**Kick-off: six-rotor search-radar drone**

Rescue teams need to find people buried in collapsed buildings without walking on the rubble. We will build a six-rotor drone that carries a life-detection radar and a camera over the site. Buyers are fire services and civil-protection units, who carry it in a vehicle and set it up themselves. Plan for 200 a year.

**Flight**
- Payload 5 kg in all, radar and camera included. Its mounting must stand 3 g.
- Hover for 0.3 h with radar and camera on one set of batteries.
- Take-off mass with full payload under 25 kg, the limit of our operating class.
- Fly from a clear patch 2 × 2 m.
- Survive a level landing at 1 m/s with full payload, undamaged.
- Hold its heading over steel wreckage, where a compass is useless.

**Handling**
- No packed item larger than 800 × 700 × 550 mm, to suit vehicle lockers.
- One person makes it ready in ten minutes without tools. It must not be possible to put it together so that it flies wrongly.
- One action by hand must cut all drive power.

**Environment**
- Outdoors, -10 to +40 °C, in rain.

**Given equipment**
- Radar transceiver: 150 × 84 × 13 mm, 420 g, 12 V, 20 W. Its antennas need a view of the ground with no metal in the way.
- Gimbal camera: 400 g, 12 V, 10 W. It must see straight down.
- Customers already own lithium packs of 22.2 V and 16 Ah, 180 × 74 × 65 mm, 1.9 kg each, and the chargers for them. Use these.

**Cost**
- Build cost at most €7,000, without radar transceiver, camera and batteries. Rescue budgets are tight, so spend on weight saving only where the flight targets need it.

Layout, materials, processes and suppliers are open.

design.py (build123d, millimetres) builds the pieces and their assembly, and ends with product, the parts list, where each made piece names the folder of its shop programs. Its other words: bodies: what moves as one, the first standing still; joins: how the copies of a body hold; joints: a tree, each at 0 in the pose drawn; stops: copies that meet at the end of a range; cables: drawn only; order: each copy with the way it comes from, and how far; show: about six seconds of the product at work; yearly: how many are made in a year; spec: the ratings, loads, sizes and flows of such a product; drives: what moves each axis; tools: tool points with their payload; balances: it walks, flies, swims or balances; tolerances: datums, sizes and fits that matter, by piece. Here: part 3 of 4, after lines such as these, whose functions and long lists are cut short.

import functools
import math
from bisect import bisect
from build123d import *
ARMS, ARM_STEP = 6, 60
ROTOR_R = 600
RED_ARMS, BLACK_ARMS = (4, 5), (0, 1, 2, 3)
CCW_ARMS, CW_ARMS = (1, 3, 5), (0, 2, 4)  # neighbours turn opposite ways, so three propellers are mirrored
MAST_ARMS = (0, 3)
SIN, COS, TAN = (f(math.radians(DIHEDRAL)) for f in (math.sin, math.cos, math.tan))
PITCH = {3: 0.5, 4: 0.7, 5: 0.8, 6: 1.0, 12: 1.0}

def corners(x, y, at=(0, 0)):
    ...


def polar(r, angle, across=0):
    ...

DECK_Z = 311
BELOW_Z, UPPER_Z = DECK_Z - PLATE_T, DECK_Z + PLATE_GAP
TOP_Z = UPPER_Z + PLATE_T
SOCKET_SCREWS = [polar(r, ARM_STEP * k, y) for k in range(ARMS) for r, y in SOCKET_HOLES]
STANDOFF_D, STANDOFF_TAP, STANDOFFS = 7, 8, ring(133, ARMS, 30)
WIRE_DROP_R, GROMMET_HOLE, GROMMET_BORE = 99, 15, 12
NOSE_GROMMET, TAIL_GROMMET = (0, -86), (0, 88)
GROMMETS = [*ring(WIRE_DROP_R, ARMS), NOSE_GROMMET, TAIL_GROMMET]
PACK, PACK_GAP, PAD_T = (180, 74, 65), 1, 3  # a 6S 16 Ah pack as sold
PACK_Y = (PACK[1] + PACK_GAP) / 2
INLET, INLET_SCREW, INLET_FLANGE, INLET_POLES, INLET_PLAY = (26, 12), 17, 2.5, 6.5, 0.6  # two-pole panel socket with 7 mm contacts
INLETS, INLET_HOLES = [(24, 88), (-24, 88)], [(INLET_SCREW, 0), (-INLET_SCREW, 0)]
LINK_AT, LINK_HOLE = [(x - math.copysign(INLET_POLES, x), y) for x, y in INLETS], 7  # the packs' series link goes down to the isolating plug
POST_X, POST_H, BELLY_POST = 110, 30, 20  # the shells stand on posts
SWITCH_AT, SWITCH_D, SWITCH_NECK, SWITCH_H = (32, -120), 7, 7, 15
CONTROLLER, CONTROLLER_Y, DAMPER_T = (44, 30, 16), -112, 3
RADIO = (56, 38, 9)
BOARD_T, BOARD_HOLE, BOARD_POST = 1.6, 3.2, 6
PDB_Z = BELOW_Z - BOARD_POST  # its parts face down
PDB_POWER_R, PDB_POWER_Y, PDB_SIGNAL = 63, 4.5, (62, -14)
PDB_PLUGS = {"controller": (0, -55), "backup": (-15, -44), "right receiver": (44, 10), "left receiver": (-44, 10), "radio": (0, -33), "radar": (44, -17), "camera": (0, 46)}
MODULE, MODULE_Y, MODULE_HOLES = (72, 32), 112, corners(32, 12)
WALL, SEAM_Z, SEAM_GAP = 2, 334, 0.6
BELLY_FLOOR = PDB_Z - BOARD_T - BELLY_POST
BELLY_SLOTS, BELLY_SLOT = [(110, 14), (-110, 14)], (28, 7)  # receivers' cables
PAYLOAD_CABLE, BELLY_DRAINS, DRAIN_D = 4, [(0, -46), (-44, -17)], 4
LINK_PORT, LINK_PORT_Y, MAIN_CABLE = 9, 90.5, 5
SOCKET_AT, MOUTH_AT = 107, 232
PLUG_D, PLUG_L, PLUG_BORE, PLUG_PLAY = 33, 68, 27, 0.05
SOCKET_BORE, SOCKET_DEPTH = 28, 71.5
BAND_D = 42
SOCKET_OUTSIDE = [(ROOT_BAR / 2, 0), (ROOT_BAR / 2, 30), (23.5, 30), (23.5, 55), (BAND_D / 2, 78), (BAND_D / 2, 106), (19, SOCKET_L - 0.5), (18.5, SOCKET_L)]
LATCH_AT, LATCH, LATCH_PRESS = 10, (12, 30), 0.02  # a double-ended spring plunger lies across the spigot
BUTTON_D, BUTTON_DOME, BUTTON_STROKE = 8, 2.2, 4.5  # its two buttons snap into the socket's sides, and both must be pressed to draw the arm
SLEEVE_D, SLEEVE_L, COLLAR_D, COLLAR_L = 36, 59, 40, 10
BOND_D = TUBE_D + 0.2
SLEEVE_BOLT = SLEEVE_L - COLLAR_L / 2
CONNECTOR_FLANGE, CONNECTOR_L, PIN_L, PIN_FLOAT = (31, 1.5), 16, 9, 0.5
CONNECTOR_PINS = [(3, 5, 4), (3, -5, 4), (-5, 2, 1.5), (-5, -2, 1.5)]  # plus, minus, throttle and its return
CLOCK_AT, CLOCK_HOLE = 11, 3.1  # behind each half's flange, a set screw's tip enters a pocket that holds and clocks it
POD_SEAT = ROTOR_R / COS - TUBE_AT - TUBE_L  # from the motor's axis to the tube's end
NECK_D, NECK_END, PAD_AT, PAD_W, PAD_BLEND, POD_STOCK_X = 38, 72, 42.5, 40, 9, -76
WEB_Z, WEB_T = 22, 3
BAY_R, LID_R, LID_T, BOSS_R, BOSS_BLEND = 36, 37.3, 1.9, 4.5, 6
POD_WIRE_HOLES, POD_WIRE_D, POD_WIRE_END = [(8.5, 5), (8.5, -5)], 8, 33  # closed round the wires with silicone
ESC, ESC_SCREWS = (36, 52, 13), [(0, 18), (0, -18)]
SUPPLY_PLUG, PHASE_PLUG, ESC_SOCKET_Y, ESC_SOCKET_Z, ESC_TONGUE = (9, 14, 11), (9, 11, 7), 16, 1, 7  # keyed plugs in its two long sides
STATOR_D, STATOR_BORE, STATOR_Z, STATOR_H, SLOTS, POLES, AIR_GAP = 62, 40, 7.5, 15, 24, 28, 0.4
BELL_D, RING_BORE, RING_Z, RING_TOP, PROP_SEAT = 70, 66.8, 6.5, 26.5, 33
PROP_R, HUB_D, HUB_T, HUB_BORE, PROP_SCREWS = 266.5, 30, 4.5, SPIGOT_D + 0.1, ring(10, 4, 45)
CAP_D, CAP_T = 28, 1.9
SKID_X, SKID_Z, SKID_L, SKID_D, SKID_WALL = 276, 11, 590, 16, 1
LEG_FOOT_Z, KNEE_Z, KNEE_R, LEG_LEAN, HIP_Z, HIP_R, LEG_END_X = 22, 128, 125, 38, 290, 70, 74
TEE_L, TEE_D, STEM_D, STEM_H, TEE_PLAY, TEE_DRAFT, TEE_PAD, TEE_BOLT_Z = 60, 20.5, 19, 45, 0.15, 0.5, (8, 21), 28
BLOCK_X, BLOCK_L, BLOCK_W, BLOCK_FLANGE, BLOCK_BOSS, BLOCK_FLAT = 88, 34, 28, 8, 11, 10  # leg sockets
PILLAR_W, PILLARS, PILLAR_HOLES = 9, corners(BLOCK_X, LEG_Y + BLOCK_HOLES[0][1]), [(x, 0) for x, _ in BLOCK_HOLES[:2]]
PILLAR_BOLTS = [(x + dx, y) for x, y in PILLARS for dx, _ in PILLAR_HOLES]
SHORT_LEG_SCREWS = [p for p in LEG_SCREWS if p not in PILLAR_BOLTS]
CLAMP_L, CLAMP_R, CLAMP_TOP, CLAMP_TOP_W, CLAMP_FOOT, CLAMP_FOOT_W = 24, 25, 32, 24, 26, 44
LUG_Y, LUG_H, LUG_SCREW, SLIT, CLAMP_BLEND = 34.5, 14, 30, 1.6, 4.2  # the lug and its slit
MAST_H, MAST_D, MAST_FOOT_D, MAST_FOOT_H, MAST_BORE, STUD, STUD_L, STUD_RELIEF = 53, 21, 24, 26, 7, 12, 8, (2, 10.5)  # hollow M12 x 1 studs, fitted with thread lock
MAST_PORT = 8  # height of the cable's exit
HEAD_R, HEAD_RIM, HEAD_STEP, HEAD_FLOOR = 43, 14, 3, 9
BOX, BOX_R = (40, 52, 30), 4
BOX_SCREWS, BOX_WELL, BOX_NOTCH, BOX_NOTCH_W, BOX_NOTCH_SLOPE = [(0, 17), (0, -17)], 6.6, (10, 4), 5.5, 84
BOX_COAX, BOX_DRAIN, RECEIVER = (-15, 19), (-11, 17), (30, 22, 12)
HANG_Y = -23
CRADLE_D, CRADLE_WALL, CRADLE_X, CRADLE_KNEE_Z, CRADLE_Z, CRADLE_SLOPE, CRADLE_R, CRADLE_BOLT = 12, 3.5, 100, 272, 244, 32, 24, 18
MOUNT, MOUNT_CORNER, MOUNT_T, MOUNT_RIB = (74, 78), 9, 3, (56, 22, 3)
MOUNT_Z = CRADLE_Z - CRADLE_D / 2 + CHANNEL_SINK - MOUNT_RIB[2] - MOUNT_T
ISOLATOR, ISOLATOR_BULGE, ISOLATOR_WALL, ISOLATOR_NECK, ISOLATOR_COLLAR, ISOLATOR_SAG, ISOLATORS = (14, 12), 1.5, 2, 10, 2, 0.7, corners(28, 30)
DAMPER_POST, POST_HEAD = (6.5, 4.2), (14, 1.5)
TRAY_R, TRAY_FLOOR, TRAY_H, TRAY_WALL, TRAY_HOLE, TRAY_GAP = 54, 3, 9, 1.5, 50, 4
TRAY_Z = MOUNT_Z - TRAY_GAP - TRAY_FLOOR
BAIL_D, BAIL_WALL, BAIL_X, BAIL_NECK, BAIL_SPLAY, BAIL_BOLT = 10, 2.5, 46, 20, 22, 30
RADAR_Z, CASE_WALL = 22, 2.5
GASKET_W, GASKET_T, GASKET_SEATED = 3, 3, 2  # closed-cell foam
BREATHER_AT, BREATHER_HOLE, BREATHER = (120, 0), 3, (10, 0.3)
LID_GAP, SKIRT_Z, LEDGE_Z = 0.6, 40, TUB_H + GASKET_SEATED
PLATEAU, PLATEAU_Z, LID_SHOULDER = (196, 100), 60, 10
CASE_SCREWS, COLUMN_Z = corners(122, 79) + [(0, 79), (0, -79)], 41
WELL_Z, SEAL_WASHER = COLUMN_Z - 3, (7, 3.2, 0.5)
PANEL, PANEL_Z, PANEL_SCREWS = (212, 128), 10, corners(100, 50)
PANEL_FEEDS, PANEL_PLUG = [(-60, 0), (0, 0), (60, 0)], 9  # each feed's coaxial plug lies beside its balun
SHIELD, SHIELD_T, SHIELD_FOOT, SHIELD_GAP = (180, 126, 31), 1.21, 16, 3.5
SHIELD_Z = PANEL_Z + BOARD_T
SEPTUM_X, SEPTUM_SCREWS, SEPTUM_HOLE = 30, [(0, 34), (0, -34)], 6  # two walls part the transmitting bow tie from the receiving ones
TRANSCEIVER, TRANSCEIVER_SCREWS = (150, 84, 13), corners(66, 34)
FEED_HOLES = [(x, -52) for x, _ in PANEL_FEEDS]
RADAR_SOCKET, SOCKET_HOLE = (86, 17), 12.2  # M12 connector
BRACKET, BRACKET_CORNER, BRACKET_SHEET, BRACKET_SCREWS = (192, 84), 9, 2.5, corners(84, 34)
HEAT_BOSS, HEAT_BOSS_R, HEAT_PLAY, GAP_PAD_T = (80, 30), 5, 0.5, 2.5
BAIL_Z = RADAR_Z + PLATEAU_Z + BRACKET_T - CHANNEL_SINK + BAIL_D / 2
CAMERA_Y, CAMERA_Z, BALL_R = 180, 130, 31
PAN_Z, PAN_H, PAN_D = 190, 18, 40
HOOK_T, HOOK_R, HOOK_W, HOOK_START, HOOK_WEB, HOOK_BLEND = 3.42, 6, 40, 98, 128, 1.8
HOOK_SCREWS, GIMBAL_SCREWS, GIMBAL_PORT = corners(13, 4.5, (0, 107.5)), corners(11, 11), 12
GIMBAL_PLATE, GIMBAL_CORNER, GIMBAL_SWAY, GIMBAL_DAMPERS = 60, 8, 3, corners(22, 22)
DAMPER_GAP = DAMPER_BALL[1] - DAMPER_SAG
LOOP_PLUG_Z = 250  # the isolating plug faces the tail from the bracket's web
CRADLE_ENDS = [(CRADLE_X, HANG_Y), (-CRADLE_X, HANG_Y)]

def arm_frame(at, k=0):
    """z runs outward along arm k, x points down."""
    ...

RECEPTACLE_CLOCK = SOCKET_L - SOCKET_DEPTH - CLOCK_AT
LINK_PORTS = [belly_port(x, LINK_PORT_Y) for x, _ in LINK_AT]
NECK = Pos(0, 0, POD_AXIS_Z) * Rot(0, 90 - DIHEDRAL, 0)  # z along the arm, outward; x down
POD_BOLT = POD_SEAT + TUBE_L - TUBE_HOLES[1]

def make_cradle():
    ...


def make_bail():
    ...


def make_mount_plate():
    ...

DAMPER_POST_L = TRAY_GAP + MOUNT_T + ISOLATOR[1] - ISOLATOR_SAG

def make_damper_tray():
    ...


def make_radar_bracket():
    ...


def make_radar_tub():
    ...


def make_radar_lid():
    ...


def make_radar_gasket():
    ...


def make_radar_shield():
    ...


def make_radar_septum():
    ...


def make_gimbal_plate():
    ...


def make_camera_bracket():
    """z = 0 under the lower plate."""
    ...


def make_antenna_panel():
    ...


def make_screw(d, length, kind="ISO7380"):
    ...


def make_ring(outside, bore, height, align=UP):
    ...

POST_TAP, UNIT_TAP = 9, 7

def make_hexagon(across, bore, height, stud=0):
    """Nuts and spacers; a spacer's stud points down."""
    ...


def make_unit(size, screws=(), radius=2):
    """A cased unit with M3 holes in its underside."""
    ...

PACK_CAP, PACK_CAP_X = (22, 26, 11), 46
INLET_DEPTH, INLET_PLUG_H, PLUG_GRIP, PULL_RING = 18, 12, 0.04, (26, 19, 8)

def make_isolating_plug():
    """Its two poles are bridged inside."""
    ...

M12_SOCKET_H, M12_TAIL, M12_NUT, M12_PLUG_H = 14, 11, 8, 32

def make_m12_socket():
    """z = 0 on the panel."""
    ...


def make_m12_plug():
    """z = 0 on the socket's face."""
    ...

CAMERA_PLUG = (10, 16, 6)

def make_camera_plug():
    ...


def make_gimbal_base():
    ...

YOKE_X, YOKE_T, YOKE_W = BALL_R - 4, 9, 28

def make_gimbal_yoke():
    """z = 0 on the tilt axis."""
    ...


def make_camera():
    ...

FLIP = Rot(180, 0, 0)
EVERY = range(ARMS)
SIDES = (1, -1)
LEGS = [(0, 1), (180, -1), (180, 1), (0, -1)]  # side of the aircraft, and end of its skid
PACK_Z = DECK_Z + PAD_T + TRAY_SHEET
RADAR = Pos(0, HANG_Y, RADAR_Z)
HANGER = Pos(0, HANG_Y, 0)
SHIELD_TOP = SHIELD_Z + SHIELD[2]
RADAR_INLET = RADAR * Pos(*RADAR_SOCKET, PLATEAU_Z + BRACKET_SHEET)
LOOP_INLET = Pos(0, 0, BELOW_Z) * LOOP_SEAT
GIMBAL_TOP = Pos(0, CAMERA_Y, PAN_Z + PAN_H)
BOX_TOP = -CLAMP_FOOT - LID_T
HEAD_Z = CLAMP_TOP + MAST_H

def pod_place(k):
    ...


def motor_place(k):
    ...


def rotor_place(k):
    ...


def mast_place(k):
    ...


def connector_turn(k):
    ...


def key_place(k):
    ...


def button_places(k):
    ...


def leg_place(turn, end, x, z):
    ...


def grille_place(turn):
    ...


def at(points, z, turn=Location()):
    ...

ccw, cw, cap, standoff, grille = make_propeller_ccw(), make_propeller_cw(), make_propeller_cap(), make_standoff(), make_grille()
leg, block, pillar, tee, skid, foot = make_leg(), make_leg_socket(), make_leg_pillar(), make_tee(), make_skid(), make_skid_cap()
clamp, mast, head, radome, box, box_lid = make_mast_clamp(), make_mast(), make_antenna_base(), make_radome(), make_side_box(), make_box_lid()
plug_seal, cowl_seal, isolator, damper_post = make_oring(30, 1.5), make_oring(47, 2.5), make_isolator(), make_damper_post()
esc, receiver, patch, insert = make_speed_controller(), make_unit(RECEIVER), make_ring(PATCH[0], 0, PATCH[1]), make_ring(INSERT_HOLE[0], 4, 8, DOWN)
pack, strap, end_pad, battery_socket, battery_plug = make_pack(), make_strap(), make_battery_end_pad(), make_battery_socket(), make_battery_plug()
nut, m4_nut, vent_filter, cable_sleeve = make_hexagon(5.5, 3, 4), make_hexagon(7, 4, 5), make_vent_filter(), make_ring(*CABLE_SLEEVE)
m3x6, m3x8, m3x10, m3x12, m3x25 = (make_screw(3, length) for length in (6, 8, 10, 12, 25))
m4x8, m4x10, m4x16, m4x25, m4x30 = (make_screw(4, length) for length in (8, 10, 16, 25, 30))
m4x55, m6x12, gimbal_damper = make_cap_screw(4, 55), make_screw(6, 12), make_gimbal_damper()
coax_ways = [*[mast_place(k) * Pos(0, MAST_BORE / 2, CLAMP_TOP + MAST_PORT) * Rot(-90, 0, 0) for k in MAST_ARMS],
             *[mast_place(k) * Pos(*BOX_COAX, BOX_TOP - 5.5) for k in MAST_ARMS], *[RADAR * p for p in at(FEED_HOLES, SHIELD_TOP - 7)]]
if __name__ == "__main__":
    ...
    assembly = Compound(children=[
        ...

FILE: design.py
        *[rotor_place(k) * Pos(0, 0, PROP_SEAT) * cw for k in CW_ARMS],  # Propeller CW
        *[rotor_place(k) * Pos(0, 0, PROP_SEAT + HUB_T) * cap for k in EVERY],  # Propeller cap
        *[rotor_place(k) * p * m3x10 for k in EVERY for p in at(PROP_SCREWS, PROP_SEAT + HUB_T + CAP_T)],  # Propeller screw, thread lock

        *[leg_place(*side, BLOCK_X, HIP_Z) * Plane.YZ.location * block for side in LEGS],  # Leg socket
        *[p * m4x8 for p in at(SHORT_LEG_SCREWS, DECK_Z)],  # Leg socket screw, thread lock
        *[p * pillar for p in at(PILLARS, DECK_Z)],  # Leg pillar
        *[p * m4x55 for p in at(PILLAR_BOLTS, TOP_Z)],  # Pillar bolt, class 10.9, thread lock
        *[leg_place(*side, SKID_X, LEG_FOOT_Z) * leg for side in LEGS],  # Leg
        *[leg_place(*side, BLOCK_X, HIP_Z - BLOCK_BOSS) * FLIP * m4x25 for side in LEGS],  # Leg bolt, thread lock
        *[leg_place(*side, SKID_X, SKID_Z) * tee for side in LEGS],  # Tee
        *[leg_place(*side, SKID_X + TEE_PAD[1] / 2, SKID_Z + z) * Rot(0, 90, 0) * m3x25 for side in LEGS for z in (0, TEE_BOLT_Z)],  # Tee bolt
        *[leg_place(*side, SKID_X - TEE_PAD[1] / 2, SKID_Z + z) * Rot(0, -90, 0) * nut for side in LEGS for z in (0, TEE_BOLT_Z)],  # Tee nut
        *[Pos(s * SKID_X, 0, SKID_Z) * skid for s in SIDES],  # Skid
        *[Pos(x, y, SKID_Z) * Rot(-math.copysign(90, y), 0, 0) * foot for x, y in corners(SKID_X, SKID_L / 2)],  # Skid cap

        *[mast_place(k) * Plane.YZ.location * clamp for k in MAST_ARMS],  # Mast clamp
        *[mast_place(k) * Pos(0, -LUG_SCREW, LUG_H / 2) * m3x12 for k in MAST_ARMS],  # Mast clamp screw, thread lock
        *[mast_place(k) * Pos(0, 0, CLAMP_TOP) * mast for k in MAST_ARMS],  # Mast
        *[mast_place(k) * Pos(0, 0, HEAD_Z) * head for k in MAST_ARMS],  # Antenna base
        *[mast_place(k) * Pos(0, 0, HEAD_Z + HEAD_FLOOR) * patch for k in MAST_ARMS],  # Antenna element
        *[mast_place(k) * Pos(0, 0, HEAD_Z + HEAD_RIM) * radome for k in MAST_ARMS],  # Radome
        *[mast_place(k) * Pos(0, 0, BOX_TOP) * box_lid for k in MAST_ARMS],  # Side box lid
        *[mast_place(k) * Pos(0, 0, BOX_TOP) * box for k in MAST_ARMS],  # Side box
        *[mast_place(k) * Pos(0, 0, BOX_TOP - BOX[2] + WALL) * receiver for k in MAST_ARMS],  # Satellite receiver
        *[mast_place(k) * p * m3x12 for k in MAST_ARMS for p in at(BOX_SCREWS, BOX_TOP - 3, FLIP)],  # Side box screw, nylon patch

        HANGER * Pos(0, 0, CRADLE_Z) * make_cradle(),  # Cradle-1
        *[p * m6x12 for p in at(CRADLE_ENDS, DECK_Z) + [HANGER * Pos(s * BAIL_X, 0, TRAY_Z + TRAY_FLOOR) for s in SIDES]],  # Hanger screw, thread lock
        HANGER * Pos(0, 0, MOUNT_Z) * make_mount_plate(),  # Mount plate-1
        *[HANGER * Pos(s * CRADLE_BOLT, 0, CRADLE_Z + CRADLE_D / 2) * m4x25 for s in SIDES],  # Cradle bolt
        *[HANGER * Pos(s * CRADLE_BOLT, 0, MOUNT_Z) * FLIP * m4_nut for s in SIDES],  # Cradle nut
        *[HANGER * Pos(s * BAIL_BOLT, 0, BAIL_Z + BAIL_D / 2) * m4x16 for s in SIDES],  # Bail bolt, thread lock
        *[HANGER * p * isolator for p in at(ISOLATORS, MOUNT_Z + MOUNT_T)],  # Isolator
        *[HANGER * p * damper_post for p in at(ISOLATORS, TRAY_Z + TRAY_FLOOR)],  # Damper post
        *[HANGER * p * m4x30 for p in at(ISOLATORS, TRAY_Z + TRAY_FLOOR + DAMPER_POST_L + POST_HEAD[1])],  # Isolator bolt
        *[HANGER * p * m4_nut for p in at(ISOLATORS, TRAY_Z, FLIP)],  # Isolator nut
        HANGER * Pos(0, 0, TRAY_Z) * make_damper_tray(),  # Damper tray-1
        HANGER * Pos(0, 0, BAIL_Z) * make_bail(),  # Bail-1
        RADAR * Pos(0, 0, PLATEAU_Z) * make_radar_bracket(),  # Radar bracket-1
        *[RADAR * p * m4x10 for p in at(BRACKET_SCREWS, PLATEAU_Z + BRACKET_SHEET)],  # Radar bracket screw, nylon patch
        *[RADAR * p * insert for p in at(BRACKET_SCREWS, PLATEAU_Z)],  # Lid insert
        RADAR * make_radar_lid(),  # Radar lid-1
        RADAR_INLET * make_m12_socket(),  # Radar socket-1
        RADAR_INLET * Pos(0, 0, M12_SOCKET_H) * make_m12_plug(),  # Radar plug-1
        RADAR * Pos(*RADAR_SOCKET, PLATEAU_Z - CASE_WALL) * FLIP * make_hexagon(15, 12, 4),  # Socket nut-1
        RADAR * Pos(0, 0, LEDGE_Z - GASKET_T) * make_radar_gasket(),  # Radar gasket-1
        RADAR * make_radar_tub(),  # Radar tub-1
        RADAR * Pos(*BREATHER_AT, CASE_WALL) * make_ring(BREATHER[0], 0, BREATHER[1]),  # Breather-1
        *[RADAR * p * make_ring(*SEAL_WASHER) for p in at(CASE_SCREWS, WELL_Z, FLIP)],  # Sealing washer
        *[RADAR * p * make_screw(2.9, 13, "TAPPING") for p in at(CASE_SCREWS, WELL_Z - SEAL_WASHER[2], FLIP)],  # Case screw

        RADAR * Pos(0, 0, PANEL_Z) * make_antenna_panel(),  # Antenna panel-1
        RADAR * Pos(0, 0, SHIELD_Z) * make_radar_shield(),  # Radar shield-1
        RADAR * Pos(0, 0, SHIELD_Z) * make_radar_septum(),  # Radar septum-1
        *[RADAR * p * make_screw(2.9, 9.5, "TAPPING") for p in at(PANEL_SCREWS, SHIELD_Z + SHIELD_T)],  # Panel screw
        RADAR * Pos(0, 0, SHIELD_TOP) * make_unit(TRANSCEIVER, TRANSCEIVER_SCREWS + SEPTUM_SCREWS, 4),  # Radar transceiver-1
        RADAR * Pos(0, 0, SHIELD_TOP + TRANSCEIVER[2]) * make_unit((*HEAT_BOSS, GAP_PAD_T), radius=HEAT_BOSS_R),  # Gap pad-1
        *[RADAR * p * m3x6 for p in at(TRANSCEIVER_SCREWS, SHIELD_TOP - SHIELD_T, FLIP)],  # Transceiver screw, thread lock
        *[RADAR * p * m3x8 for p in at(SEPTUM_SCREWS, SHIELD_TOP - 2 * SHIELD_T, FLIP)],  # Septum screw, thread lock
        *[p * cable_sleeve for p in coax_ways],  # Cable sleeve

        Pos(0, 0, BELOW_Z) * make_camera_bracket(),  # Camera bracket-1
        *[p * m3x8 for p in at(HOOK_SCREWS, BELOW_Z - HOOK_T, FLIP)],  # Camera bracket screw, thread lock
        *[GIMBAL_TOP * p * gimbal_damper for p in at(GIMBAL_DAMPERS, -DAMPER_GAP / 2)],  # Gimbal damper
        GIMBAL_TOP * make_gimbal_plate(),  # Gimbal plate-1
        *[GIMBAL_TOP * p * m3x8 for p in at(GIMBAL_SCREWS, HOOK_T)],  # Gimbal screw, thread lock
        Pos(0, CAMERA_Y, PAN_Z) * make_gimbal_base(),  # Gimbal base-1
        Pos(0, CAMERA_Y, CAMERA_Z) * make_gimbal_yoke(),  # Gimbal yoke-1
        Pos(0, CAMERA_Y, CAMERA_Z) * make_camera(),  # Camera-1
        GIMBAL_TOP * make_camera_plug(),  # Camera plug-1
        LOOP_INLET * battery_socket,  # Isolating socket-1
        LOOP_INLET * Pos(0, 0, INLET_FLANGE) * make_isolating_plug(),  # Isolating plug-1
    ])


# ================================================================ product
AL, HARD_AL, SHEET_AL, STEEL, TOUGH_STEEL = "aluminium 6061-T6", "aluminium 7075-T6", "aluminium 5052-H32", "stainless steel 303", "alloy steel 42CrMo4"
BLACK, RED, SHELL, BLADE = "#1c1d22 paint", "#c3202c paint", "#39425c paint", "#565c82 plastic"
ANODISED, RED_ANODISED, BLACK_PLASTIC, RUBBER = "#1c1d22 anodised", "#c3202c anodised", "#202126 plastic", "black rubber"


def made(folder, material, finish, **more):
    return {"folder": folder, "material": material, "finish": finish, **more}


def bought(name, finish, grams, material, **more):
    return {"bought": name, "finish": finish, "grams": grams, "material": material, **more}


def screw(name):
    return {"bought": name, "finish": "blackened steel", "material": "stainless steel 304"}


def thread(male, d, start, end, pitch=None):
    return {"male": male, "d": d, "pitch": pitch or PITCH[d], "from": list(start), "to": list(end)}


def threads_at(points, d, z0, z1):
    return [thread(False, d, (x, y, z0), (x, y, z1)) for x, y in points]


def point(place, *xyz):
    return [round(v, 3) for v in (place * Pos(*xyz)).position]


def way(place, *xyz):
    return [round(v, 5) for v in ((place * Pos(*xyz)).position - place.position).normalized()]


def some(name, count, first=1):
    return [f"{name}-{n}" for n in range(first, first + count)]


def of(name, k, count=1):
    """The copies that belong to unit k, where each unit has count of them."""
    return some(name, count, k * count + 1)


def one(name, k):
    return f"{name}-{k + 1}"


def coloured(name, k):
    return one("Red " + name.lower(), RED_ARMS.index(k)) if k in RED_ARMS else one(name, BLACK_ARMS.index(k))


def handed(name, k):
    return one(name + " CCW", CCW_ARMS.index(k)) if k in CCW_ARMS else one(name + " CW", CW_ARMS.index(k))


POD_THREAD = thread(False, 3, point(NECK, NECK_D / 2, 0, -POD_BOLT), point(NECK, BOND_D / 2, 0, -POD_BOLT))
SOCKET_THREADS = [thread(False, 3, (SOCKET_BORE / 2, 0, RECEPTACLE_CLOCK), (SOCKET_OUTSIDE[3][0], 0, RECEPTACLE_CLOCK))]
SLEEVE_THREADS = [thread(False, 3, (inside / 2, 0, z), (outside / 2, 0, z)) for inside, outside, z in ((PLUG_BORE, PLUG_D, CLOCK_AT - PLUG_L), (BOND_D, COLLAR_D, SLEEVE_BOLT))]
PLUNGER = "double-ended spring plunger 12 x 30, stainless buttons 8 mm, 10 N, 4.5 mm stroke"
CATCH = "quarter-turn fastener with captive wing stud, spring and detent, on a receptacle post M4 x 30"
INLET_NAME = "two-pole panel socket connector, 7 mm contacts, 60 V 150 A"
MOTOR = "frameless brushless outrunner motor 6215, 24 slots 28 poles, 130 rpm/V, 48 V 30 A, sensorless"
GIMBAL = "camera gimbal with two brushless servo motors, encoders and slip ring, visible and infrared camera, 12 V 10 W"
PIECES = {
    "Lower plate": made("lower_plate", HARD_AL, ANODISED),
    "Upper plate": made("upper_plate", HARD_AL, ANODISED),
    "Arm socket CCW": made("arm_socket_ccw", AL, ANODISED, threads=SOCKET_THREADS),
    "Arm socket CW": made("arm_socket_cw", AL, ANODISED, threads=SOCKET_THREADS),
    "Hub standoff": made("hub_standoff", AL, RED_ANODISED),
    "Canopy": made("canopy", "ASA", SHELL),
    "Belly": made("belly", "ASA", BLACK),
    "Vent filter": made("vent_filter", "foam", "#4a4f60 foam"),
    "Vent grille": made("vent_grille", "ASA", "#101114 plastic"),
    "Battery pad": made("battery_pad", "foam", "dark grey foam"),
    "Battery tray": made("battery_tray", "PC", "#202126 plastic"),
    "Battery end pad": made("battery_end_pad", "foam", "dark grey foam"),
    "Distribution board": made("distribution_board", "FR4", "green"),
    "Power module": made("power_module", "FR4", "green"),
    "Arm sleeve CCW": made("arm_sleeve_ccw", AL, ANODISED, threads=SLEEVE_THREADS),
    "Arm sleeve CW": made("arm_sleeve_cw", AL, ANODISED, threads=SLEEVE_THREADS),
    "Arm tube": made("arm_tube", AL, BLACK),
    "Red arm tube": made("arm_tube", AL, RED),
    "Motor pod": made("motor_pod", AL, ANODISED, threads=[POD_THREAD]),
    "Red motor pod": made("motor_pod", AL, RED_ANODISED, threads=[POD_THREAD]),
    "Pod lid": made("pod_lid", SHEET_AL, ANODISED),
    "Motor base": made("motor_base", AL, ANODISED),
    "Motor shaft": made("motor_shaft", STEEL, "stainless steel"),
    "Motor bell CCW": made("motor_bell_ccw", AL, ANODISED),
    "Motor bell CW": made("motor_bell_cw", AL, ANODISED),
    "Shaft retainer": made("shaft_retainer", STEEL, "stainless steel"),
    "Bearing spacer": made("bearing_spacer", AL, "aluminium"),
    "Propeller cap": made("propeller_cap", SHEET_AL, "aluminium"),
    "Leg socket": made("leg_socket", AL, ANODISED),
    "Leg": made("leg", TOUGH_STEEL, BLACK),
    "Tee": made("tee", "PA6-GF30", BLACK_PLASTIC),
    "Skid": made("skid", AL, ANODISED),
    "Skid cap": made("skid_cap", "rubber EPDM", RUBBER),
    "Mast clamp": made("mast_clamp", AL, ANODISED, threads=[thread(False, STUD, (0, CLAMP_TOP, 0), (0, BAND_D / 2, 0))]),
    "Mast": made("mast", AL, ANODISED, threads=[thread(True, STUD, (0, 0, -STUD_RELIEF[0]), (0, 0, -STUD_L)), thread(True, STUD, (0, 0, MAST_H + STUD_RELIEF[0]), (0, 0, MAST_H + STUD_L))]),
    "Antenna base": made("antenna_base", AL, ANODISED, threads=[thread(False, STUD, (0, 0, 0), (0, 0, HEAD_FLOOR))]),
    "Radome": made("radome", "ASA", "#4a5372 plastic"),
    "Side box": made("side_box", "ASA", "#3c3b3d plastic"),
    "Side box lid": made("side_box_lid", SHEET_AL, ANODISED),
    "Cradle": made("cradle", TOUGH_STEEL, BLACK),
    "Bail": made("bail", AL, ANODISED),
    "Mount plate": made("mount_plate", AL, ANODISED),
    "Damper tray": made("damper_tray", AL, ANODISED),
    "Damper post": made("damper_post", AL, ANODISED),
    "Radar bracket": made("radar_bracket", AL, ANODISED),
    "Radar lid": made("radar_lid", "ASA", "#363d52 plastic"),
    "Radar tub": made("radar_tub", "ASA", "#2e2f31 plastic"),
    "Radar gasket": made("radar_gasket", "foam", "black foam"),
    "Radar shield": made("radar_shield", SHEET_AL, "aluminium"),
    "Radar septum": made("radar_septum", SHEET_AL, "aluminium"),
    "Antenna panel": made("antenna_panel", "FR4", "green"),
    "Camera bracket": made("camera_bracket", SHEET_AL, ANODISED),
    "Leg pillar": made("leg_pillar", AL, ANODISED),
    "Gimbal plate": made("gimbal_plate", SHEET_AL, ANODISED),

    "Propeller CCW": bought("balanced carbon propeller 21 x 10 inch, anticlockwise, pin holes 16 mm apart", BLADE, 48, "carbon fibre laminate"),
    "Propeller CW": bought("balanced carbon propeller 21 x 10 inch, clockwise, pin holes 24 mm apart", BLADE, 48, "carbon fibre laminate"),
    "Motor stator": bought(MOTOR, "copper", 165, "electrical steel M270-35A"),
    "Magnet ring": bought(MOTOR, "blackened steel", 85, "mild steel S235"),
    "Bearing outer ring": {"bought": "BEARING 688"},
    "Bearing inner ring": {"bought": "BEARING 688"},
    "Bearing wave washer": bought("wave spring washer for 16 mm bearings, 15.8 x 12 x 0.2, 2 free, 25 N at 1.2", "stainless steel", 0.15, "stainless spring steel 301", flexible=True),
    "Speed controller": bought("potted sensorless motor speed controller (ESC) 12S 52 V 40 A with heat plate and sockets", BLACK_PLASTIC, 50, AL, threads=threads_at(ESC_SCREWS, 3, 0, UNIT_TAP)),
    "Supply plug": bought("keyed plug connector, 2 x 30 A and a signal pair", "yellow plastic", 3, "PA6"),
    "Phase plug": bought("keyed plug connector, 3 x 30 A", "yellow plastic", 2, "PA6"),
    "Latch barrel": bought(PLUNGER, "aluminium", 5, AL),
    "Latch button": bought(PLUNGER, "blackened steel", 5, STEEL),
    "Arm receptacle": bought("blind-mate connector receptacle, 2 x 40 A and a signal pair, contacts floating 0.5 mm", "yellow plastic", 14, "PA6"),
    "Arm plug": bought("blind-mate connector plug, 2 x 40 A and a signal pair", "yellow plastic", 15, "PA6"),
    "Battery pack": bought("lithium polymer battery 6S 22.2 V 16 Ah 15C with protection, 150 A fuse and thermistor", "dark grey plastic", 1900, "PVC"),
    "Battery strap": bought("hook-and-loop webbing strap 16 mm", "red fabric", 9, "fabric"),
    "Battery socket": bought(INLET_NAME, "yellow plastic", 16, "PA6"),
    "Battery plug": bought("two-pole plug connector, 7 mm contacts, 60 V 150 A", "yellow plastic", 14, "PA6"),
    "Isolating socket": bought(INLET_NAME, BLACK_PLASTIC, 16, "PA6"),
    "Isolating plug": bought("anti-spark bridging plug connector with pull ring, 7 mm contacts, 60 V 150 A", "red plastic", 20, "PA6"),
    "Radar socket": bought("sealed M12 panel socket connector, 8 poles, 2 A", "nickel", 14, "brass C360", threads=[thread(True, 12, (0, 0, 0), (0, 0, -M12_TAIL)), thread(True, 12, (0, 0, 3), (0, 0, M12_SOCKET_H))]),
    "Radar plug": bought("sealed M12 cable plug connector, 8 poles, 2 A", BLACK_PLASTIC, 12, "PA6", threads=threads_at([(0, 0)], 12, 0, -M12_NUT)),
    "Camera plug": bought("sealed push-pull plug connector, 5 poles, 2 A", BLACK_PLASTIC, 4, "PA6"),
    "Gap pad": bought("thermal gap pad 80 x 30 x 2.5, 3 W/mK", "grey rubber", 18, "silicone"),
    "Flight controller": bought("flight controller 5 V 2.5 W with two supply inputs, inertial sensors, barometer and log card", "orange plastic", 40, "ABS"),
    "Controller damper": bought("self-adhesive damping foam pad 3 mm", "dark grey foam", 1, "foam"),
    "Radio": bought("data and video radio 5 V 5 W with built-in antennas", "grey plastic", 45, "ABS"),
    "Satellite receiver": bought("RTK satellite receiver 5 V 0.6 W", "aluminium", 22, AL),
    "Antenna element": bought("active dual-band satellite patch antenna, 50 ohm", "white ceramic", 45, "ceramic"),
    "Radar transceiver": bought("ultra-wideband radar transceiver and processor 12 V 20 W", ANODISED, 420, AL, threads=threads_at(TRANSCEIVER_SCREWS + SEPTUM_SCREWS, 3, 0, UNIT_TAP)),
    "Gimbal base": bought(GIMBAL, BLACK_PLASTIC, 90, AL, threads=threads_at(GIMBAL_SCREWS, 3, PAN_H, PAN_H - 6)),
    "Gimbal yoke": bought(GIMBAL, BLACK_PLASTIC, 90, AL),
    "Camera": bought(GIMBAL, "#2b2c33 plastic", 220, AL),
    "Isolator": bought("hollow silicone vibration damper 17 x 12 for a 10 mm hole, 5.5 N/mm in compression", RUBBER, 2, "silicone"),
    "Gimbal damper": bought("hollow silicone vibration damper ball 14 x 10 for 7 mm holes, 1.5 N/mm in compression", RUBBER, 1.5, "silicone"),
    "Cable sleeve": bought("silicone grommet sleeve 4 x 2 x 9", RUBBER, 0.1, "silicone"),
    "Cable grip": bought("split rubber grommet 12 x 3.8", RUBBER, 0.6, "rubber EPDM"),
    "Link grip": bought("split rubber grommet 9 x 4.8", RUBBER, 0.3, "rubber EPDM"),
    "Grommet": bought("rubber grommet 15 x 12", RUBBER, 0.5, "rubber EPDM"),
    "Board post": bought("nylon spacer M3 x 6 male-female", "white plastic", 0.2, "PA6", threads=[thread(True, 3, (0, 0, 0), (0, 0, -4)), *threads_at([(0, 0)], 3, BOARD_POST, 1)]),
    "Canopy post, thread lock": bought(CATCH, "aluminium", 7, AL, threads=[thread(True, 4, (0, 0, 0), (0, 0, -8))]),
    "Canopy stud": bought(CATCH, "blackened steel", 5, STEEL),
    "Stud retainer": bought(CATCH, "stainless steel", 0.06, "stainless spring steel 301"),
    "Belly post": bought("nylon spacer M3 x 20 male-female", "white plastic", 0.6, "PA6", threads=[thread(True, 3, (0, 0, 0), (0, 0, -6)), *threads_at([(0, 0)], 3, BELLY_POST, BELLY_POST - POST_TAP)]),
    "Socket nut": bought("panel nut M12 x 1", "nickel", 2, "brass C360", threads=threads_at([(0, 0)], 12, 0, 4)),
    "Breather": bought("self-adhesive watertight vent membrane 10 mm", "white plastic", 0.1, "PET"),
    "Arming switch": bought("push button switch M7, 12 V 0.5 A", "red plastic", 3, "PA6", threads=[thread(True, SWITCH_D, (0, 0, 0), (0, 0, SWITCH_NECK), 0.75)]),
    "Switch nut": bought("panel nut M7 x 0.75", "nickel", 0.5, "brass C360", threads=[thread(False, SWITCH_D, (0, 0, 0), (0, 0, 2), 0.75)]),
    "Cowl seal": {"bought": "ORING 47x2.5"},
    "Plug seal": {"bought": "ORING 30x1.5"},
    "Key pin": {"bought": "ISO2338 3x6"},
    "Propeller pin": {"bought": "ISO2338 2x8"},
    "Lid insert": {"bought": "INSERT M4x8"},
    "Tee nut": screw("ISO10511 M3"),
    "Hub screw, thread lock": screw("ISO7380 M3x8"),
    "Belly screw": screw("ISO7380 M3x8"),
    "Battery socket screw, nylon patch": screw("ISO7380 M3x6"),
    "Board screw": screw("ISO7380 M3x6"),
    "Receptacle set screw, thread lock": screw("ISO4026 M3x12"),
    "Plug set screw, thread lock": screw("ISO4026 M3x5"),
    "Sleeve locating screw, thread lock": screw("ISO7380 M3x6"),
    "Pod locating screw, thread lock": screw("ISO7380 M3x6"),
    "Pod lid screw, thread lock": screw("ISO7380 M3x8"),
    "Speed controller screw, thread lock": screw("ISO7380 M3x6"),
    "Motor screw, thread lock": screw("ISO7380 M4x10"),
    "Shaft screw, thread lock": screw("ISO7380 M4x8"),
    "Propeller screw, thread lock": screw("ISO7380 M3x10"),
    "Leg socket screw, thread lock": screw("ISO7380 M4x8"),
    "Pillar bolt, class 10.9, thread lock": {"bought": "ISO4762 M4x55", "finish": "zinc steel", "material": "bolt steel 23MnB4"},  # zinc flake coated, tightened to 3.8 N m
    "Leg bolt, thread lock": screw("ISO7380 M4x25"),
    "Tee bolt": screw("ISO7380 M3x25"),
    "Mast clamp screw, thread lock": screw("ISO7380 M3x12"),
    "Side box screw, nylon patch": screw("ISO7380 M3x12"),
    "Hanger screw, thread lock": screw("ISO7380 M6x12"),
    "Cradle bolt": screw("ISO7380 M4x25"),
    "Cradle nut": screw("ISO10511 M4"),
    "Bail bolt, thread lock": screw("ISO7380 M4x16"),
    "Isolator bolt": screw("ISO7380 M4x30"),
    "Isolator nut": screw("ISO10511 M4"),
    "Radar bracket screw, nylon patch": screw("ISO7380 M4x10"),
    "Case screw": screw("TAPPING 2.9x13"),
    "Sealing washer": {"bought": "NYLON M3"},
    "Panel screw": screw("TAPPING 2.9x9.5"),
    "Transceiver screw, thread lock": screw("ISO7380 M3x6"),
    "Septum screw, thread lock": screw("ISO7380 M3x8"),
    "Camera bracket screw, thread lock": screw("ISO7380 M3x8"),
    "Gimbal screw, thread lock": screw("ISO7380 M3x8"),
}


ARM_PARTS = {"Latch barrel": 1, "Key pin": 1, "Plug seal": 1, "Arm plug": 1, "Plug set screw, thread lock": 1, "Sleeve locating screw, thread lock": 1, "Pod locating screw, thread lock": 1,
             "Pod lid": 1, "Pod lid screw, thread lock": 3, "Speed controller": 1, "Supply plug": 1, "Phase plug": 1,
             "Speed controller screw, thread lock": 2, "Motor base": 1, "Motor screw, thread lock": 4, "Motor stator": 1, "Bearing outer ring": 2, "Bearing wave washer": 1}
ROTOR_PARTS = {"Bearing inner ring": 2, "Bearing spacer": 1, "Motor shaft": 1, "Propeller pin": 2, "Magnet ring": 1, "Shaft retainer": 1, "Shaft screw, thread lock": 1,
               "Propeller cap": 1, "Propeller screw, thread lock": 4}
BODIES, JOINTS, STOPS, DRIVES = {"frame": ["Lower plate-1"]}, [], [], []
BUTTON_FREE, PLUG_OUT = 4.3, 85
ROTOR_RATED, ROTOR_PEAK, ROTOR_RPM = 1.1, 1.6, 4800  # N m at 15 and 22 A

JOINS = [
    ["Battery pad-1", "Lower plate-1", "glue"], ["Battery tray-1", "Battery pad-1", "glue"],
    ["Controller damper-1", "Lower plate-1", "glue"], ["Flight controller-1", "Controller damper-1", "glue"],
    ["Radio-1", "Belly-1", "glue"],  # hook-and-loop tape, as under the satellite receivers
    ["Breather-1", "Radar tub-1", "glue"],
    ["Radar bracket-1", "Radar lid-1", "glue"],  # bedded in silicone sealant round the window
    ["Gap pad-1", "Radar transceiver-1", "glue"],  # its tacky side
    *[[name, "Battery tray-1", "glue"] for name in some("Battery end pad", 2)],
    *[[one("Vent filter", n), other, "glue"] for n in (0, 1) for other in ("Canopy-1", one("Vent grille", n))],
    *[[sleeve, wall, "press"] for sleeve, wall in zip(some("Cable sleeve", 7), some("Mast", 2) + some("Side box lid", 2) + 3 * ["Radar shield-1"])],
    *[[one("Battery plug", n), one("Battery socket", n), "press"] for n in (0, 1)],  # plugs have sprung contacts, and are pulled out by hand
    ["Isolating plug-1", "Isolating socket-1", "press"], ["Camera plug-1", "Gimbal base-1", "press"],
    *[[strap, pack, "tie"] for strap in some("Battery strap", 2) for pack in some("Battery pack", 2)],  # closed by hook and loop
    *[[name, "Radar lid-1", "press"] for name in some("Lid insert", 4)],  # knurled, and melted in with a hot tip
    *[[one("Skid cap", n), one("Skid", skid), "press"] for n, skid in enumerate((0, 1, 1, 0))],
]
for n, k in enumerate(MAST_ARMS):
    JOINS += [[one("Mast clamp", n), handed("Arm socket", k), "clamp"], [one("Antenna element", n), one("Antenna base", n), "glue"],
              [one("Radome", n), one("Antenna base", n), "glue"], [one("Satellite receiver", n), one("Side box", n), "glue"]]

for k in EVERY:
    arm, rotor, plug = (f"{name} {k + 1}" for name in ("arm", "rotor", "plug"))
    socket, sleeve, barrel = handed("Arm socket", k), handed("Arm sleeve", k), one("Latch barrel", k)
    buttons = dict(zip((f"right button {k + 1}", f"left button {k + 1}"), of("Latch button", k, 2)))
    BODIES[arm] = [coloured("Arm tube", k), coloured("Motor pod", k), sleeve, *[c for name, count in ARM_PARTS.items() for c in of(name, k, count)]]
    BODIES[rotor] = [handed("Propeller", k), handed("Motor bell", k), *[c for name, count in ROTOR_PARTS.items() for c in of(name, k, count)]]
    JOINS += [
        [barrel, sleeve, "press"], [one("Key pin", k), sleeve, "press"], [coloured("Arm tube", k), sleeve, "glue"], [coloured("Arm tube", k), coloured("Motor pod", k), "glue"],
        [one("Motor stator", k), one("Motor base", k), "glue"], [one("Magnet ring", k), handed("Motor bell", k), "glue"], [one("Motor shaft", k), handed("Motor bell", k), "press"],
        *[[pin, handed("Motor bell", k), "press"] for pin in of("Propeller pin", k, 2)],
        [of("Bearing outer ring", k, 2)[0], one("Motor base", k), "press"], *[[one(name, k), one("Speed controller", k), "press"] for name in ("Supply plug", "Phase plug")],
    ]
    JOINTS += [
        {"name": plug, "type": "slide", "on": "frame", "moves": arm, "at": point(arm_frame(MOUTH_AT, k), 0, 0, 0), "axis": way(arm_frame(0, k), 0, 0, 1),
         "range": [0, PLUG_OUT], "after": dict.fromkeys(buttons, BUTTON_FREE), "comes_out": True, "holds_by": [of("Latch button", k, 2)[0], socket]},
        {"name": rotor, "type": "hinge", "on": arm, "moves": rotor, "at": point(motor_place(k), 0, 0, STATOR_Z), "axis": [0, 0, 1]},
    ]
    STOPS += [{"joint": plug, "at": 0, "between": [sleeve, socket]}]
    for (name, button), place in zip(buttons.items(), button_places(k)):
        BODIES[name] = [button]
        JOINTS += [{"name": name, "type": "slide", "on": arm, "moves": name, "at": point(place, 0, 0, LATCH[1] / 2), "axis": way(place, 0, 0, -1),
                    "range": [0, BUTTON_STROKE], "holds_by": [button, barrel]}]
        STOPS += [{"joint": name, "at": end, "between": [button, barrel]} for end in (0, BUTTON_STROKE)]
    DRIVES += [{"joint": rotor, "by": [one("Motor stator", k), one("Magnet ring", k)], "rated": ROTOR_RATED, "peak": ROTOR_PEAK, "speed": 6 * ROTOR_RPM, "brake": False}]

BODIES |= {"yoke": ["Gimbal yoke-1"], "camera": ["Camera-1"]}
JOINTS += [{"name": "camera pan", "type": "hinge", "on": "frame", "moves": "yoke", "at": [0, CAMERA_Y, PAN_Z], "axis": [0, 0, 1]},
           {"name": "camera tilt", "type": "hinge", "on": "yoke", "moves": "camera", "at": [-YOKE_X, CAMERA_Y, CAMERA_Z], "axis": [1, 0, 0], "range": [-110, 20]}]
DRIVES += [{"joint": "camera pan", "by": ["Gimbal base-1", "Gimbal yoke-1"], "rated": 0.1, "peak": 0.2, "speed": 120, "brake": False},
           {"joint": "camera tilt", "by": ["Gimbal yoke-1", "Camera-1"], "rated": 0.1, "peak": 0.2, "speed": 120, "brake": False}]

# ---------------------------------------------------------------- cables
# 44.4 V (50.4 full), 45 A in hover and 135 A for seconds at peak: two packs with 150 A fuses, through their plugs and 10 AWG leads to the distribution board.
#   Their series link runs through the isolating plug under the tail. It goes in last, with the canopy shut, and pulling it cuts all power to the drives.
#   Each speed controller (40 A): a 30 A fuse on the board, two 14 AWG leads and a throttle pair in a braided sleeve, through the arm's connector;
#   three phase leads to its stator. Both sets end in plugs, and cross the bay as slack for lowering its lid. No brakes, no rotor encoders.
# Each of the three converters has its own fuse on the distribution board, ahead of any thin wire.
# 12 V, 3 A: power module, for the payload only; fused ways to radar (1.7 A) and gimbal (0.8 A), each by one cable with its data and a plug outside the belly.
# 5 V, 2 A: power module, to flight controller (0.5 A), and by fused ways to radio (1 A) and each receiver, which feeds its antenna over the coaxial cable.
# 5 V, 0.6 A: a converter on the distribution board, by a cable of its own to the flight controller's second input.
# The arming switch goes to the flight controller, which ends all six throttle signals when it is off or the remote's stop comes; the controllers then stop.
POWER, SIGNAL, PHASE, COAX = 3.4, 2, 2.4, 1.8
PLUS, MINUS, GREY = "red rubber", "black rubber", "grey rubber"
PARTS_Z = PDB_Z - BOARD_T
PLUG_Z, LOOP_Z = PARTS_Z - 4, PARTS_Z - 13.8
X, Y, Z, BACK, FRONT, DROP = (1, 0, 0), (0, 1, 0), (0, 0, 1), (-1, 0, 0), (0, -1, 0), (0, 0, -1)
WORLD = Location()


def run(body, place, *stops):
    return [[body, point(place, *xyz), way(place, *heading)] for xyz, heading in zip(stops[::2], stops[1::2])]


def cable(d, finish, *runs):
    return {"d": d, "finish": finish, "through": [stop for part in runs for stop in part]}


def arm_cables(k):
    arm, along, hub, pod = f"arm {k + 1}", arm_frame(0, k), Rot(0, 0, ARM_STEP * k), pod_place(k)
    back, front, latch = MOUTH_AT - SOCKET_DEPTH - CONNECTOR_L, MOUTH_AT - PLUG_L + CONNECTOR_L, MOUTH_AT - LATCH_AT
    low, wall, lane = POD_WIRE_HOLES[0][0], ROTOR_R / COS - POD_SEAT, LID_T + ESC[2] + 1.9
    turn = connector_turn(k)
    side_x, plug_y = (ESC[0] + SUPPLY_PLUG[0]) / 2, ESC_SOCKET_Y - SUPPLY_PLUG[1] / 2

    def over_controller(inside, above=0):
        return run(arm, pod, (8, -20 + inside, lane + above), X, (side_x - inside, -6, lane + above), Y, (side_x - inside, plug_y, lane + above - 6.3), Y)

    leads = []
    for (x, y, _), finish in zip(CONNECTOR_PINS, (PLUS, MINUS)):
        side = math.copysign(1, y)
        leads += [
            cable(POWER, finish, run("frame", along, (*polar(x, turn, y), back), DROP, (x - 1, 3 * side, SOCKET_AT + 6), DROP),
                  run("frame", hub, (WIRE_DROP_R + 1, 2.4 * side, DECK_Z + 2), DROP, (WIRE_DROP_R + 1, 2.4 * side, PARTS_Z + 5), DROP,
                      (PDB_POWER_R + 14.5, 3.5 * side, LOOP_Z), BACK, (PDB_POWER_R, PDB_POWER_Y * side, PARTS_Z), Z)),
            cable(POWER, finish, run(arm, along, (*polar(x, turn, y), front), Z, (low + 1, 2 * side, latch), Z, (low + 1, y, wall - 20), Z, (low + 1, y, wall + 8), Z), over_controller(1.8 * side))]
    x = CONNECTOR_PINS[2][0]
    leads += [
        cable(SIGNAL, GREY, run("frame", along, (*polar(x, turn), back), DROP, (x + 2, 0, SOCKET_AT + 4), DROP),
              run("frame", hub, (WIRE_DROP_R - 3, 0, DECK_Z + 4), DROP, (WIRE_DROP_R - 3, 0, PARTS_Z + 3), DROP,
                  (73, PDB_SIGNAL[1] * 0.75, LOOP_Z), (-1, -0.4, 0), (*PDB_SIGNAL, PLUG_Z), Z)),
        cable(SIGNAL, GREY, run(arm, along, (*polar(x, turn), front), Z, (-low - 1, 0, latch), Z, (low - 2.2, -5, wall - 20), Z, (low - 2.2, -5, wall + 8), Z), over_controller(0, 2.2))]
    for dy, finish in zip((-3, 0, 3), (PLUS, MINUS, "yellow rubber")):
        y = ESC_SOCKET_Y + dy
        leads += [cable(PHASE, finish, run(arm, pod, (side_x + 1, y, WEB_Z + WEB_T + STATOR_Z - 2.5), DROP, (side_x + 1, y, lane + 8), DROP, (side_x - 7, y, lane + 0.5), BACK,
                                           (7 - side_x, y, lane + 0.5), BACK, (-side_x - 1, y, LID_T + ESC_SOCKET_Z + PHASE_PLUG[2]), DROP))]
    return leads


def battery_cables():
    top, foot, high = TOP_Z + INLET_FLANGE + INLET_PLUG_H, TOP_Z - INLET_DEPTH, PACK_Z + PACK[2] + 7
    leads = []
    for (x, y), s, link, port in zip(INLETS, SIDES, LINK_AT, LINK_PORTS):
        for pole, finish in ((1, PLUS), (-1, MINUS)):
            leads += [cable(MAIN_CABLE, finish, run("frame", WORLD, (s * PACK_CAP_X + 4 * pole, s * PACK_Y + PACK_CAP[1] / 2, high), Y,
                                                    (x + INLET_POLES * pole + 7 * s, y - 16, high), (-0.5 * s, 1, 0), (x + INLET_POLES * pole, y, top), DROP))]
        leads += [cable(MAIN_CABLE, PLUS if s > 0 else MINUS, run("frame", WORLD, (x + s * INLET_POLES, y, foot), DROP, (x + s * INLET_POLES, y, PDB_Z), DROP)),
                  cable(MAIN_CABLE, MINUS, run("frame", WORLD, (*link, foot), DROP, (*link, PARTS_Z), DROP), run("frame", Pos(0, 0, SEAM_Z) * port, (0, 0, 0), DROP),
                        run("frame", WORLD, (0, HOOK_WEB - INLET_DEPTH, LOOP_PLUG_Z + s * INLET_POLES), Y))]
    return leads


def mast_cables(k, slot):
    place, s = mast_place(k), math.copysign(1, slot[0])
    port, floor = CLAMP_TOP + MAST_PORT, BOX_TOP - BOX[2] + WALL
    plug = PDB_PLUGS["right receiver" if s > 0 else "left receiver"]
    return [
        cable(COAX, MINUS, run("frame", place, (0, 0, HEAD_Z + HEAD_FLOOR), DROP, (0, -2, port + 6), DROP, (0, 4, port), Y, (0, 13, port), Y, (-8, CLAMP_R + 1, 20), (-0.4, 0.2, -1),
                               (BOX_COAX[0], CLAMP_R, -3), (0, -0.2, -1), (*BOX_COAX, BOX_TOP + 4), DROP, (*BOX_COAX, floor + 14), DROP, (-12, RECEIVER[1] / 2, floor + 7), (0.4, -1, 0))),
        cable(3, MINUS, run("frame", place, (-4, 7, floor + RECEIVER[2]), Z, (-BOX[0] / 2 + 3, BOX_NOTCH[0], BOX_TOP - 2), BACK, (-BOX[0] / 2 - 14, BOX_NOTCH[0], BOX_TOP - 4), (-1, 0, -0.2)),
              run("frame", WORLD, (slot[0] + 14 * s, slot[1], 295), (-s, 0, -0.1), (slot[0] - 14 * s, slot[1], 294), (-s, 0, -0.1),
                  (plug[0] + 13 * s, plug[1] + 2, LOOP_Z - 2), (-s, 0, 0), (*plug, PLUG_Z), Z))]


def hub_cables():
    module_top, controller_top = DECK_Z + BOARD_POST + BOARD_T + 9, DECK_Z + DAMPER_T + CONTROLLER[2]
    turn = (MODULE_Y - TAIL_GROMMET[1]) / 2
    inlet = (RADAR_SOCKET[0], RADAR_SOCKET[1] + HANG_Y)
    return [
        cable(4, GREY, run("frame", WORLD, (0, MODULE_Y, module_top), Z, (0, MODULE_Y - turn, module_top + turn), FRONT, (*TAIL_GROMMET, module_top), DROP, (*TAIL_GROMMET, PDB_Z), DROP)),
        cable(3.5, GREY, run("frame", WORLD, (0, CONTROLLER_Y + CONTROLLER[1] / 2, controller_top - 6), Y, (0, NOSE_GROMMET[1] + 1, DECK_Z), DROP, (0, NOSE_GROMMET[1] + 1, PARTS_Z), DROP,
                             (0, -68, LOOP_Z - 2), Y, (*PDB_PLUGS["controller"], PLUG_Z), Z)),
        cable(SIGNAL, PLUS, run("frame", WORLD, (-8, CONTROLLER_Y + CONTROLLER[1] / 2, controller_top - 6), Y, (-3.5, NOSE_GROMMET[1] + 1, DECK_Z), DROP, (-3.5, NOSE_GROMMET[1] + 1, PARTS_Z), DROP,
                                (-12, -62, LOOP_Z - 2), (-0.2, 1, 0), (*PDB_PLUGS["backup"], PLUG_Z), Z)),
        cable(2.5, GREY, run("frame", WORLD, (0, -RADIO[1] / 2, BELLY_FLOOR + 4), FRONT, (*PDB_PLUGS["radio"], PLUG_Z), Z)),
        cable(SIGNAL, GREY, run("frame", WORLD, (*SWITCH_AT, DECK_Z + SWITCH_H), Z, (24, -116, controller_top + 8), (-1, 0.5, 0), (16, CONTROLLER_Y, controller_top), DROP)),
        cable(3, GREY, run("frame", RADAR_INLET, (0, 0, -M12_TAIL), DROP, (0, -8, -M12_TAIL - 6.5), FRONT, (TRANSCEIVER[0] / 2 - RADAR_SOCKET[0], -22, -M12_TAIL - 5), BACK)),
        cable(PAYLOAD_CABLE, MINUS, run("frame", RADAR_INLET, (0, 0, M12_SOCKET_H + M12_PLUG_H), Z),
              run("frame", WORLD, (inlet[0] + 2, inlet[1], 180), Z, (TRAY_R + 9, inlet[1] - 2, MOUNT_Z), (-0.4, 0, 1), (*PDB_PLUGS["radar"], BELLY_FLOOR - 6), Z, (*PDB_PLUGS["radar"], PLUG_Z - 3), Z)),
        cable(PAYLOAD_CABLE, MINUS, run("frame", WORLD, (0, CAMERA_Y, PAN_Z + PAN_H + CAMERA_PLUG[1]), Z, (HOOK_W / 2 + 2, CAMERA_Y - 20, 248), (0.4, -1, 0.2), (HOOK_W / 2 + 6, HOOK_WEB, 252), FRONT,
                                        (16, 72, 258), (-0.5, -1, 0.1), (*PDB_PLUGS["camera"], BELLY_FLOOR - 3), Z, (*PDB_PLUGS["camera"], PLUG_Z), Z)),
        *[cable(COAX, MINUS, run("frame", RADAR, (x + PANEL_PLUG, y, SHIELD_Z + 1.5), FRONT, (x, hole + 10, SHIELD_Z + 5), (0, -1, 0.3), (x, hole, SHIELD_TOP - 7), Z, (x, hole, SHIELD_TOP + 2), Z,
                                 (x, -TRANSCEIVER[1] / 2, SHIELD_TOP + 10), Y)) for (x, y), (_, hole) in zip(PANEL_FEEDS, FEED_HOLES)],
    ]


CABLES = [*[lead for k in EVERY for lead in arm_cables(k)], *battery_cables(), *[lead for k, slot in zip(MAST_ARMS, BELLY_SLOTS) for lead in mast_cables(k, slot)], *hub_cables()]


# ---------------------------------------------------------------- order of assembly
def put(copies, source=None, travel=30, **more):
    step = {"put": [copies] if isinstance(copies, str) else copies, **more}
    return step | {"from": list(source), "travel": travel} if source else step


def group(name, steps, source, travel):
    return [{"group": name, "steps": steps}, put("@" + name, source, travel)]


def arm_steps(k):
    out, back, under = (way(arm_frame(0, k), *d) for d in (Z, DROP, X))
    lower, upper = zip(of("Bearing outer ring", k, 2), of("Bearing inner ring", k, 2))
    rotor = [put(handed("Motor bell", k)), put(one("Motor shaft", k), Z, 45), put(of("Propeller pin", k, 2), Z, 12), put(one("Magnet ring", k), DROP)]
    motor = [put(one("Motor base", k)), put(list(lower), DROP, 12), put(one("Bearing spacer", k), Z), put(one("Bearing wave washer", k), Z, 12), put(list(upper), Z, 12),
             put(one("Motor stator", k), Z), *group(f"rotor {k + 1}", rotor, Z, 45), put(one("Shaft retainer", k), DROP, 10), put(one("Shaft screw, thread lock", k), DROP, 15)]
    lid = [put(one("Pod lid", k)), put(one("Speed controller", k), Z, 15), put(of("Speed controller screw, thread lock", k, 2), DROP, 12),
           put(one("Supply plug", k), way(pod_place(k), *X), 10), put(one("Phase plug", k), way(pod_place(k), *BACK), 10)]  # both hang on their leads, under the open bay
    sleeve = [put(handed("Arm sleeve", k)), put([one("Latch barrel", k), *of("Latch button", k, 2)], way(button_places(k)[0], *Z), 40), put(one("Key pin", k), way(key_place(k), *Z), 12),
              put(one("Plug seal", k), back, 70), put(one("Arm plug", k), back), put(one("Plug set screw, thread lock", k), under, 12)]
    arm = [put(coloured("Motor pod", k)), put(coloured("Arm tube", k), back, 40), *group(f"sleeve {k + 1}", sleeve, back, 65),
           put([one("Sleeve locating screw, thread lock", k), one("Pod locating screw, thread lock", k)], under, 12),
           *group(f"motor {k + 1}", motor, Z, 45), put(of("Motor screw, thread lock", k, 4), DROP, 35), *group(f"lid {k + 1}", lid, DROP, 20), put(of("Pod lid screw, thread lock", k, 3), DROP, 15)]
    return group(f"arm {k + 1}", arm, out, PLUG_OUT + 10)  # finger and thumb hold both buttons in until they are inside the mouth


def socket_steps(k):
    out, under = (way(arm_frame(0, k), *d) for d in (Z, X))
    steps = [put(handed("Arm socket", k)), put(one("Arm receptacle", k), out, 95), put(one("Receptacle set screw, thread lock", k), under, 15), put(one("Cowl seal", k), out, 85)]
    return group(f"socket {k + 1}", steps, Z, 60)

def skid_steps(n):
    legs, caps, out = ((0, 3), (1, 2))[n], ((0, 3), (1, 2))[n], (SIDES[n], 0, 0)
    ends, inward = [(0, 1, 0), (0, -1, 0)], (-SIDES[n], 0, 0)
    skid = [put(one("Skid", n)), *[put(one("Tee", leg), end, SKID_L / 2) for leg, end in zip(legs, ends)],
            put([of("Tee bolt", leg, 2)[0] for leg in legs], out), put([of("Tee nut", leg, 2)[0] for leg in legs], inward, 10),
            *[put(one("Skid cap", cap), end, 40) for cap, end in zip(caps, ends)]]
    return [put([one("Leg", leg) for leg in legs], out, 40), put([one("Leg bolt, thread lock", leg) for leg in legs], DROP), *group(f"skid {n + 1}", skid, DROP, 45),
            put([of("Tee bolt", leg, 2)[1] for leg in legs], out), put([of("Tee nut", leg, 2)[1] for leg in legs], inward, 10)]


def mast_steps(n, k):
    antenna = [put(one("Mast", n)), put(one("Cable sleeve", n), way(mast_place(k), *Y), 14),
               put(one("Antenna base", n), Z, 15), put(one("Antenna element", n), Z, 15), put(one("Radome", n), Z, 25)]
    box = [put(one("Side box", n)), put(one("Satellite receiver", n), Z, 35), put(one("Side box lid", n), Z, 10), put(one("Cable sleeve", n + 2), Z, 14)]
    return [put(one("Mast clamp", n), way(arm_frame(0, k), *Z), 60), put(one("Mast clamp screw, thread lock", n), Z, 20), *group(f"antenna {n + 1}", antenna, Z, 15),
            *group(f"side box {n + 1}", box, DROP, 15), put(of("Side box screw, nylon patch", n, 2), DROP, 45)]


def radar_steps():
    shield = [put("Radar shield-1"), put(some("Cable sleeve", 3, 5), Z, 14), put("Radar transceiver-1", Z, 15), put(some("Transceiver screw, thread lock", 4), DROP, 40),
              put("Radar septum-1", DROP, 35), put(some("Septum screw, thread lock", 2), DROP, 40)]
    lid = [put("Radar lid-1"), put(some("Lid insert", 4), Z, 15), put("Radar gasket-1", DROP, 15), put("Radar bracket-1", Z, 15), put(some("Radar bracket screw, nylon patch", 4), Z),
           put("Radar socket-1", Z, 15), put("Socket nut-1", DROP, 25)]
    mount = [put("Mount plate-1"), put(some("Isolator", 4), Z, 15), put("Cradle-1", Z, 15), put(some("Cradle bolt", 2), Z), put(some("Cradle nut", 2), DROP, 15)]
    return [put("Radar tub-1"), put("Breather-1", Z, 50), put("Antenna panel-1", Z, 50), *group("shield", shield, Z, 50), put(some("Panel screw", 4), Z, 50), put("Gap pad-1", Z, 10),
            *group("radar lid", lid, Z, 20), put(some("Sealing washer", 6), DROP, 45), put(some("Case screw", 6), DROP, 60), put("Bail-1", Z, 15), put(some("Bail bolt, thread lock", 2), Z, 25),
            put("Damper tray-1", Z, 15), put(some("Hanger screw, thread lock", 2, 3), Z, 30), *group("mount", mount, Z, 20),
            put(some("Damper post", 4), Z, 25), put(some("Isolator bolt", 4), Z, 35), put(some("Isolator nut", 4), DROP, 15)]


HUB_SCREWS = len(SOCKET_SCREWS + STANDOFFS)
ORDER = [
    put("Lower plate-1"), put(some("Grommet", len(GROMMETS)), Z, 10), put("Arming switch-1", Z, 30), put("Switch nut-1", DROP, 15),
    *[step for k in EVERY for step in socket_steps(k)], put(some("Hub standoff", ARMS), Z, 50), put(some("Hub screw, thread lock", HUB_SCREWS), DROP, 15),
    put(some("Leg socket", 4), DROP, 15), put(some("Leg socket screw, thread lock", len(SHORT_LEG_SCREWS)), Z, 15),
    put(some("Board post", 4), DROP, 10), put("Distribution board-1", DROP, 15), put(some("Belly post", 4), DROP, 12),
    put(some("Board post", 4, 5), Z, 10), put("Power module-1", Z, 45), put(some("Board screw", 4), Z, 12),
    put("Controller damper-1", Z, 45), put("Flight controller-1", Z, 45), put("Battery pad-1", Z, 45),
    put(some("Leg pillar", len(PILLARS)), Z, 45), put("Upper plate-1", Z, 15), put(some("Hub screw, thread lock", HUB_SCREWS, HUB_SCREWS + 1), Z, 15),
    put(some("Pillar bolt, class 10.9, thread lock", len(PILLAR_BOLTS)), Z, 60), put(some("Canopy post, thread lock", 2), Z, 12),
    put(some("Battery socket", 2), Z, 25), put(some("Battery socket screw, nylon patch", 4), Z, 12),
    # With the underside still open, the battery leads are soldered and every lead is plugged on the board. Those of radar, camera, receivers and
    # isolating plug pass through the belly, which slides up along them; from then on they are joined at their outer ends only.
    *group("belly", [put("Belly-1"), put("Radio-1", Z, 60)], DROP, 70), put(some("Belly screw", 4), DROP, 20), put(some("Cable grip", 2) + some("Link grip", 2), DROP, 10),
    *[step for n in (0, 1) for step in skid_steps(n)], *group("radar", radar_steps(), DROP, 45), put(some("Hanger screw, thread lock", 2), Z, 60), put("Radar plug-1", Z, 15),
    *group("camera", [put("Camera bracket-1"), put(some("Gimbal damper", 4), Z, 10), put("Gimbal plate-1", Z, 10),
                      put(["Gimbal base-1", "Gimbal yoke-1", "Camera-1"], DROP, 15), put(some("Gimbal screw, thread lock", 4), Z, 15)], DROP, 25),
    put(some("Camera bracket screw, thread lock", 4), DROP, 20), put("Camera plug-1", Z, 15), put("Isolating socket-1", Y, 25), put(some("Battery socket screw, nylon patch", 2, 5), Y, 12),
    *[step for n, k in enumerate(MAST_ARMS) for step in mast_steps(n, k)], *[step for k in EVERY for step in arm_steps(k)],
    *group("battery tray", [put("Battery tray-1"), put(some("Battery end pad", 2), Z, 50)], Z, 60), *[put(name, Z, 80) for name in some("Battery pack", 2)],
    put(some("Battery strap", 2), in_place="threaded"),  # threaded through the lower plate before the boards go on, and only closed here
    put(some("Battery plug", 2), Z, 20),  # they come on the packs' leads; nothing is live yet
    {"group": "canopy", "steps": [put("Canopy-1"), put(some("Canopy stud", 2), Z, 20), put(some("Stud retainer", 2), DROP, 15),
                                  *[put(one(name, n), way(grille_place(turn), *Z), 10) for n, turn in enumerate((0, 180)) for name in ("Vent filter", "Vent grille")]]},
    put("@canopy", path=[[0, 0, 65], [0, -330, 0]]),  # it slides in under the antennas, and a quarter turn of each stud locks it
    put([handed("Propeller", k) for k in EVERY], Z, 15), put(some("Propeller cap", ARMS), Z, 10), put(some("Propeller screw, thread lock", 4 * ARMS), Z, 20),
    put("Isolating plug-1", Y, 15),
]
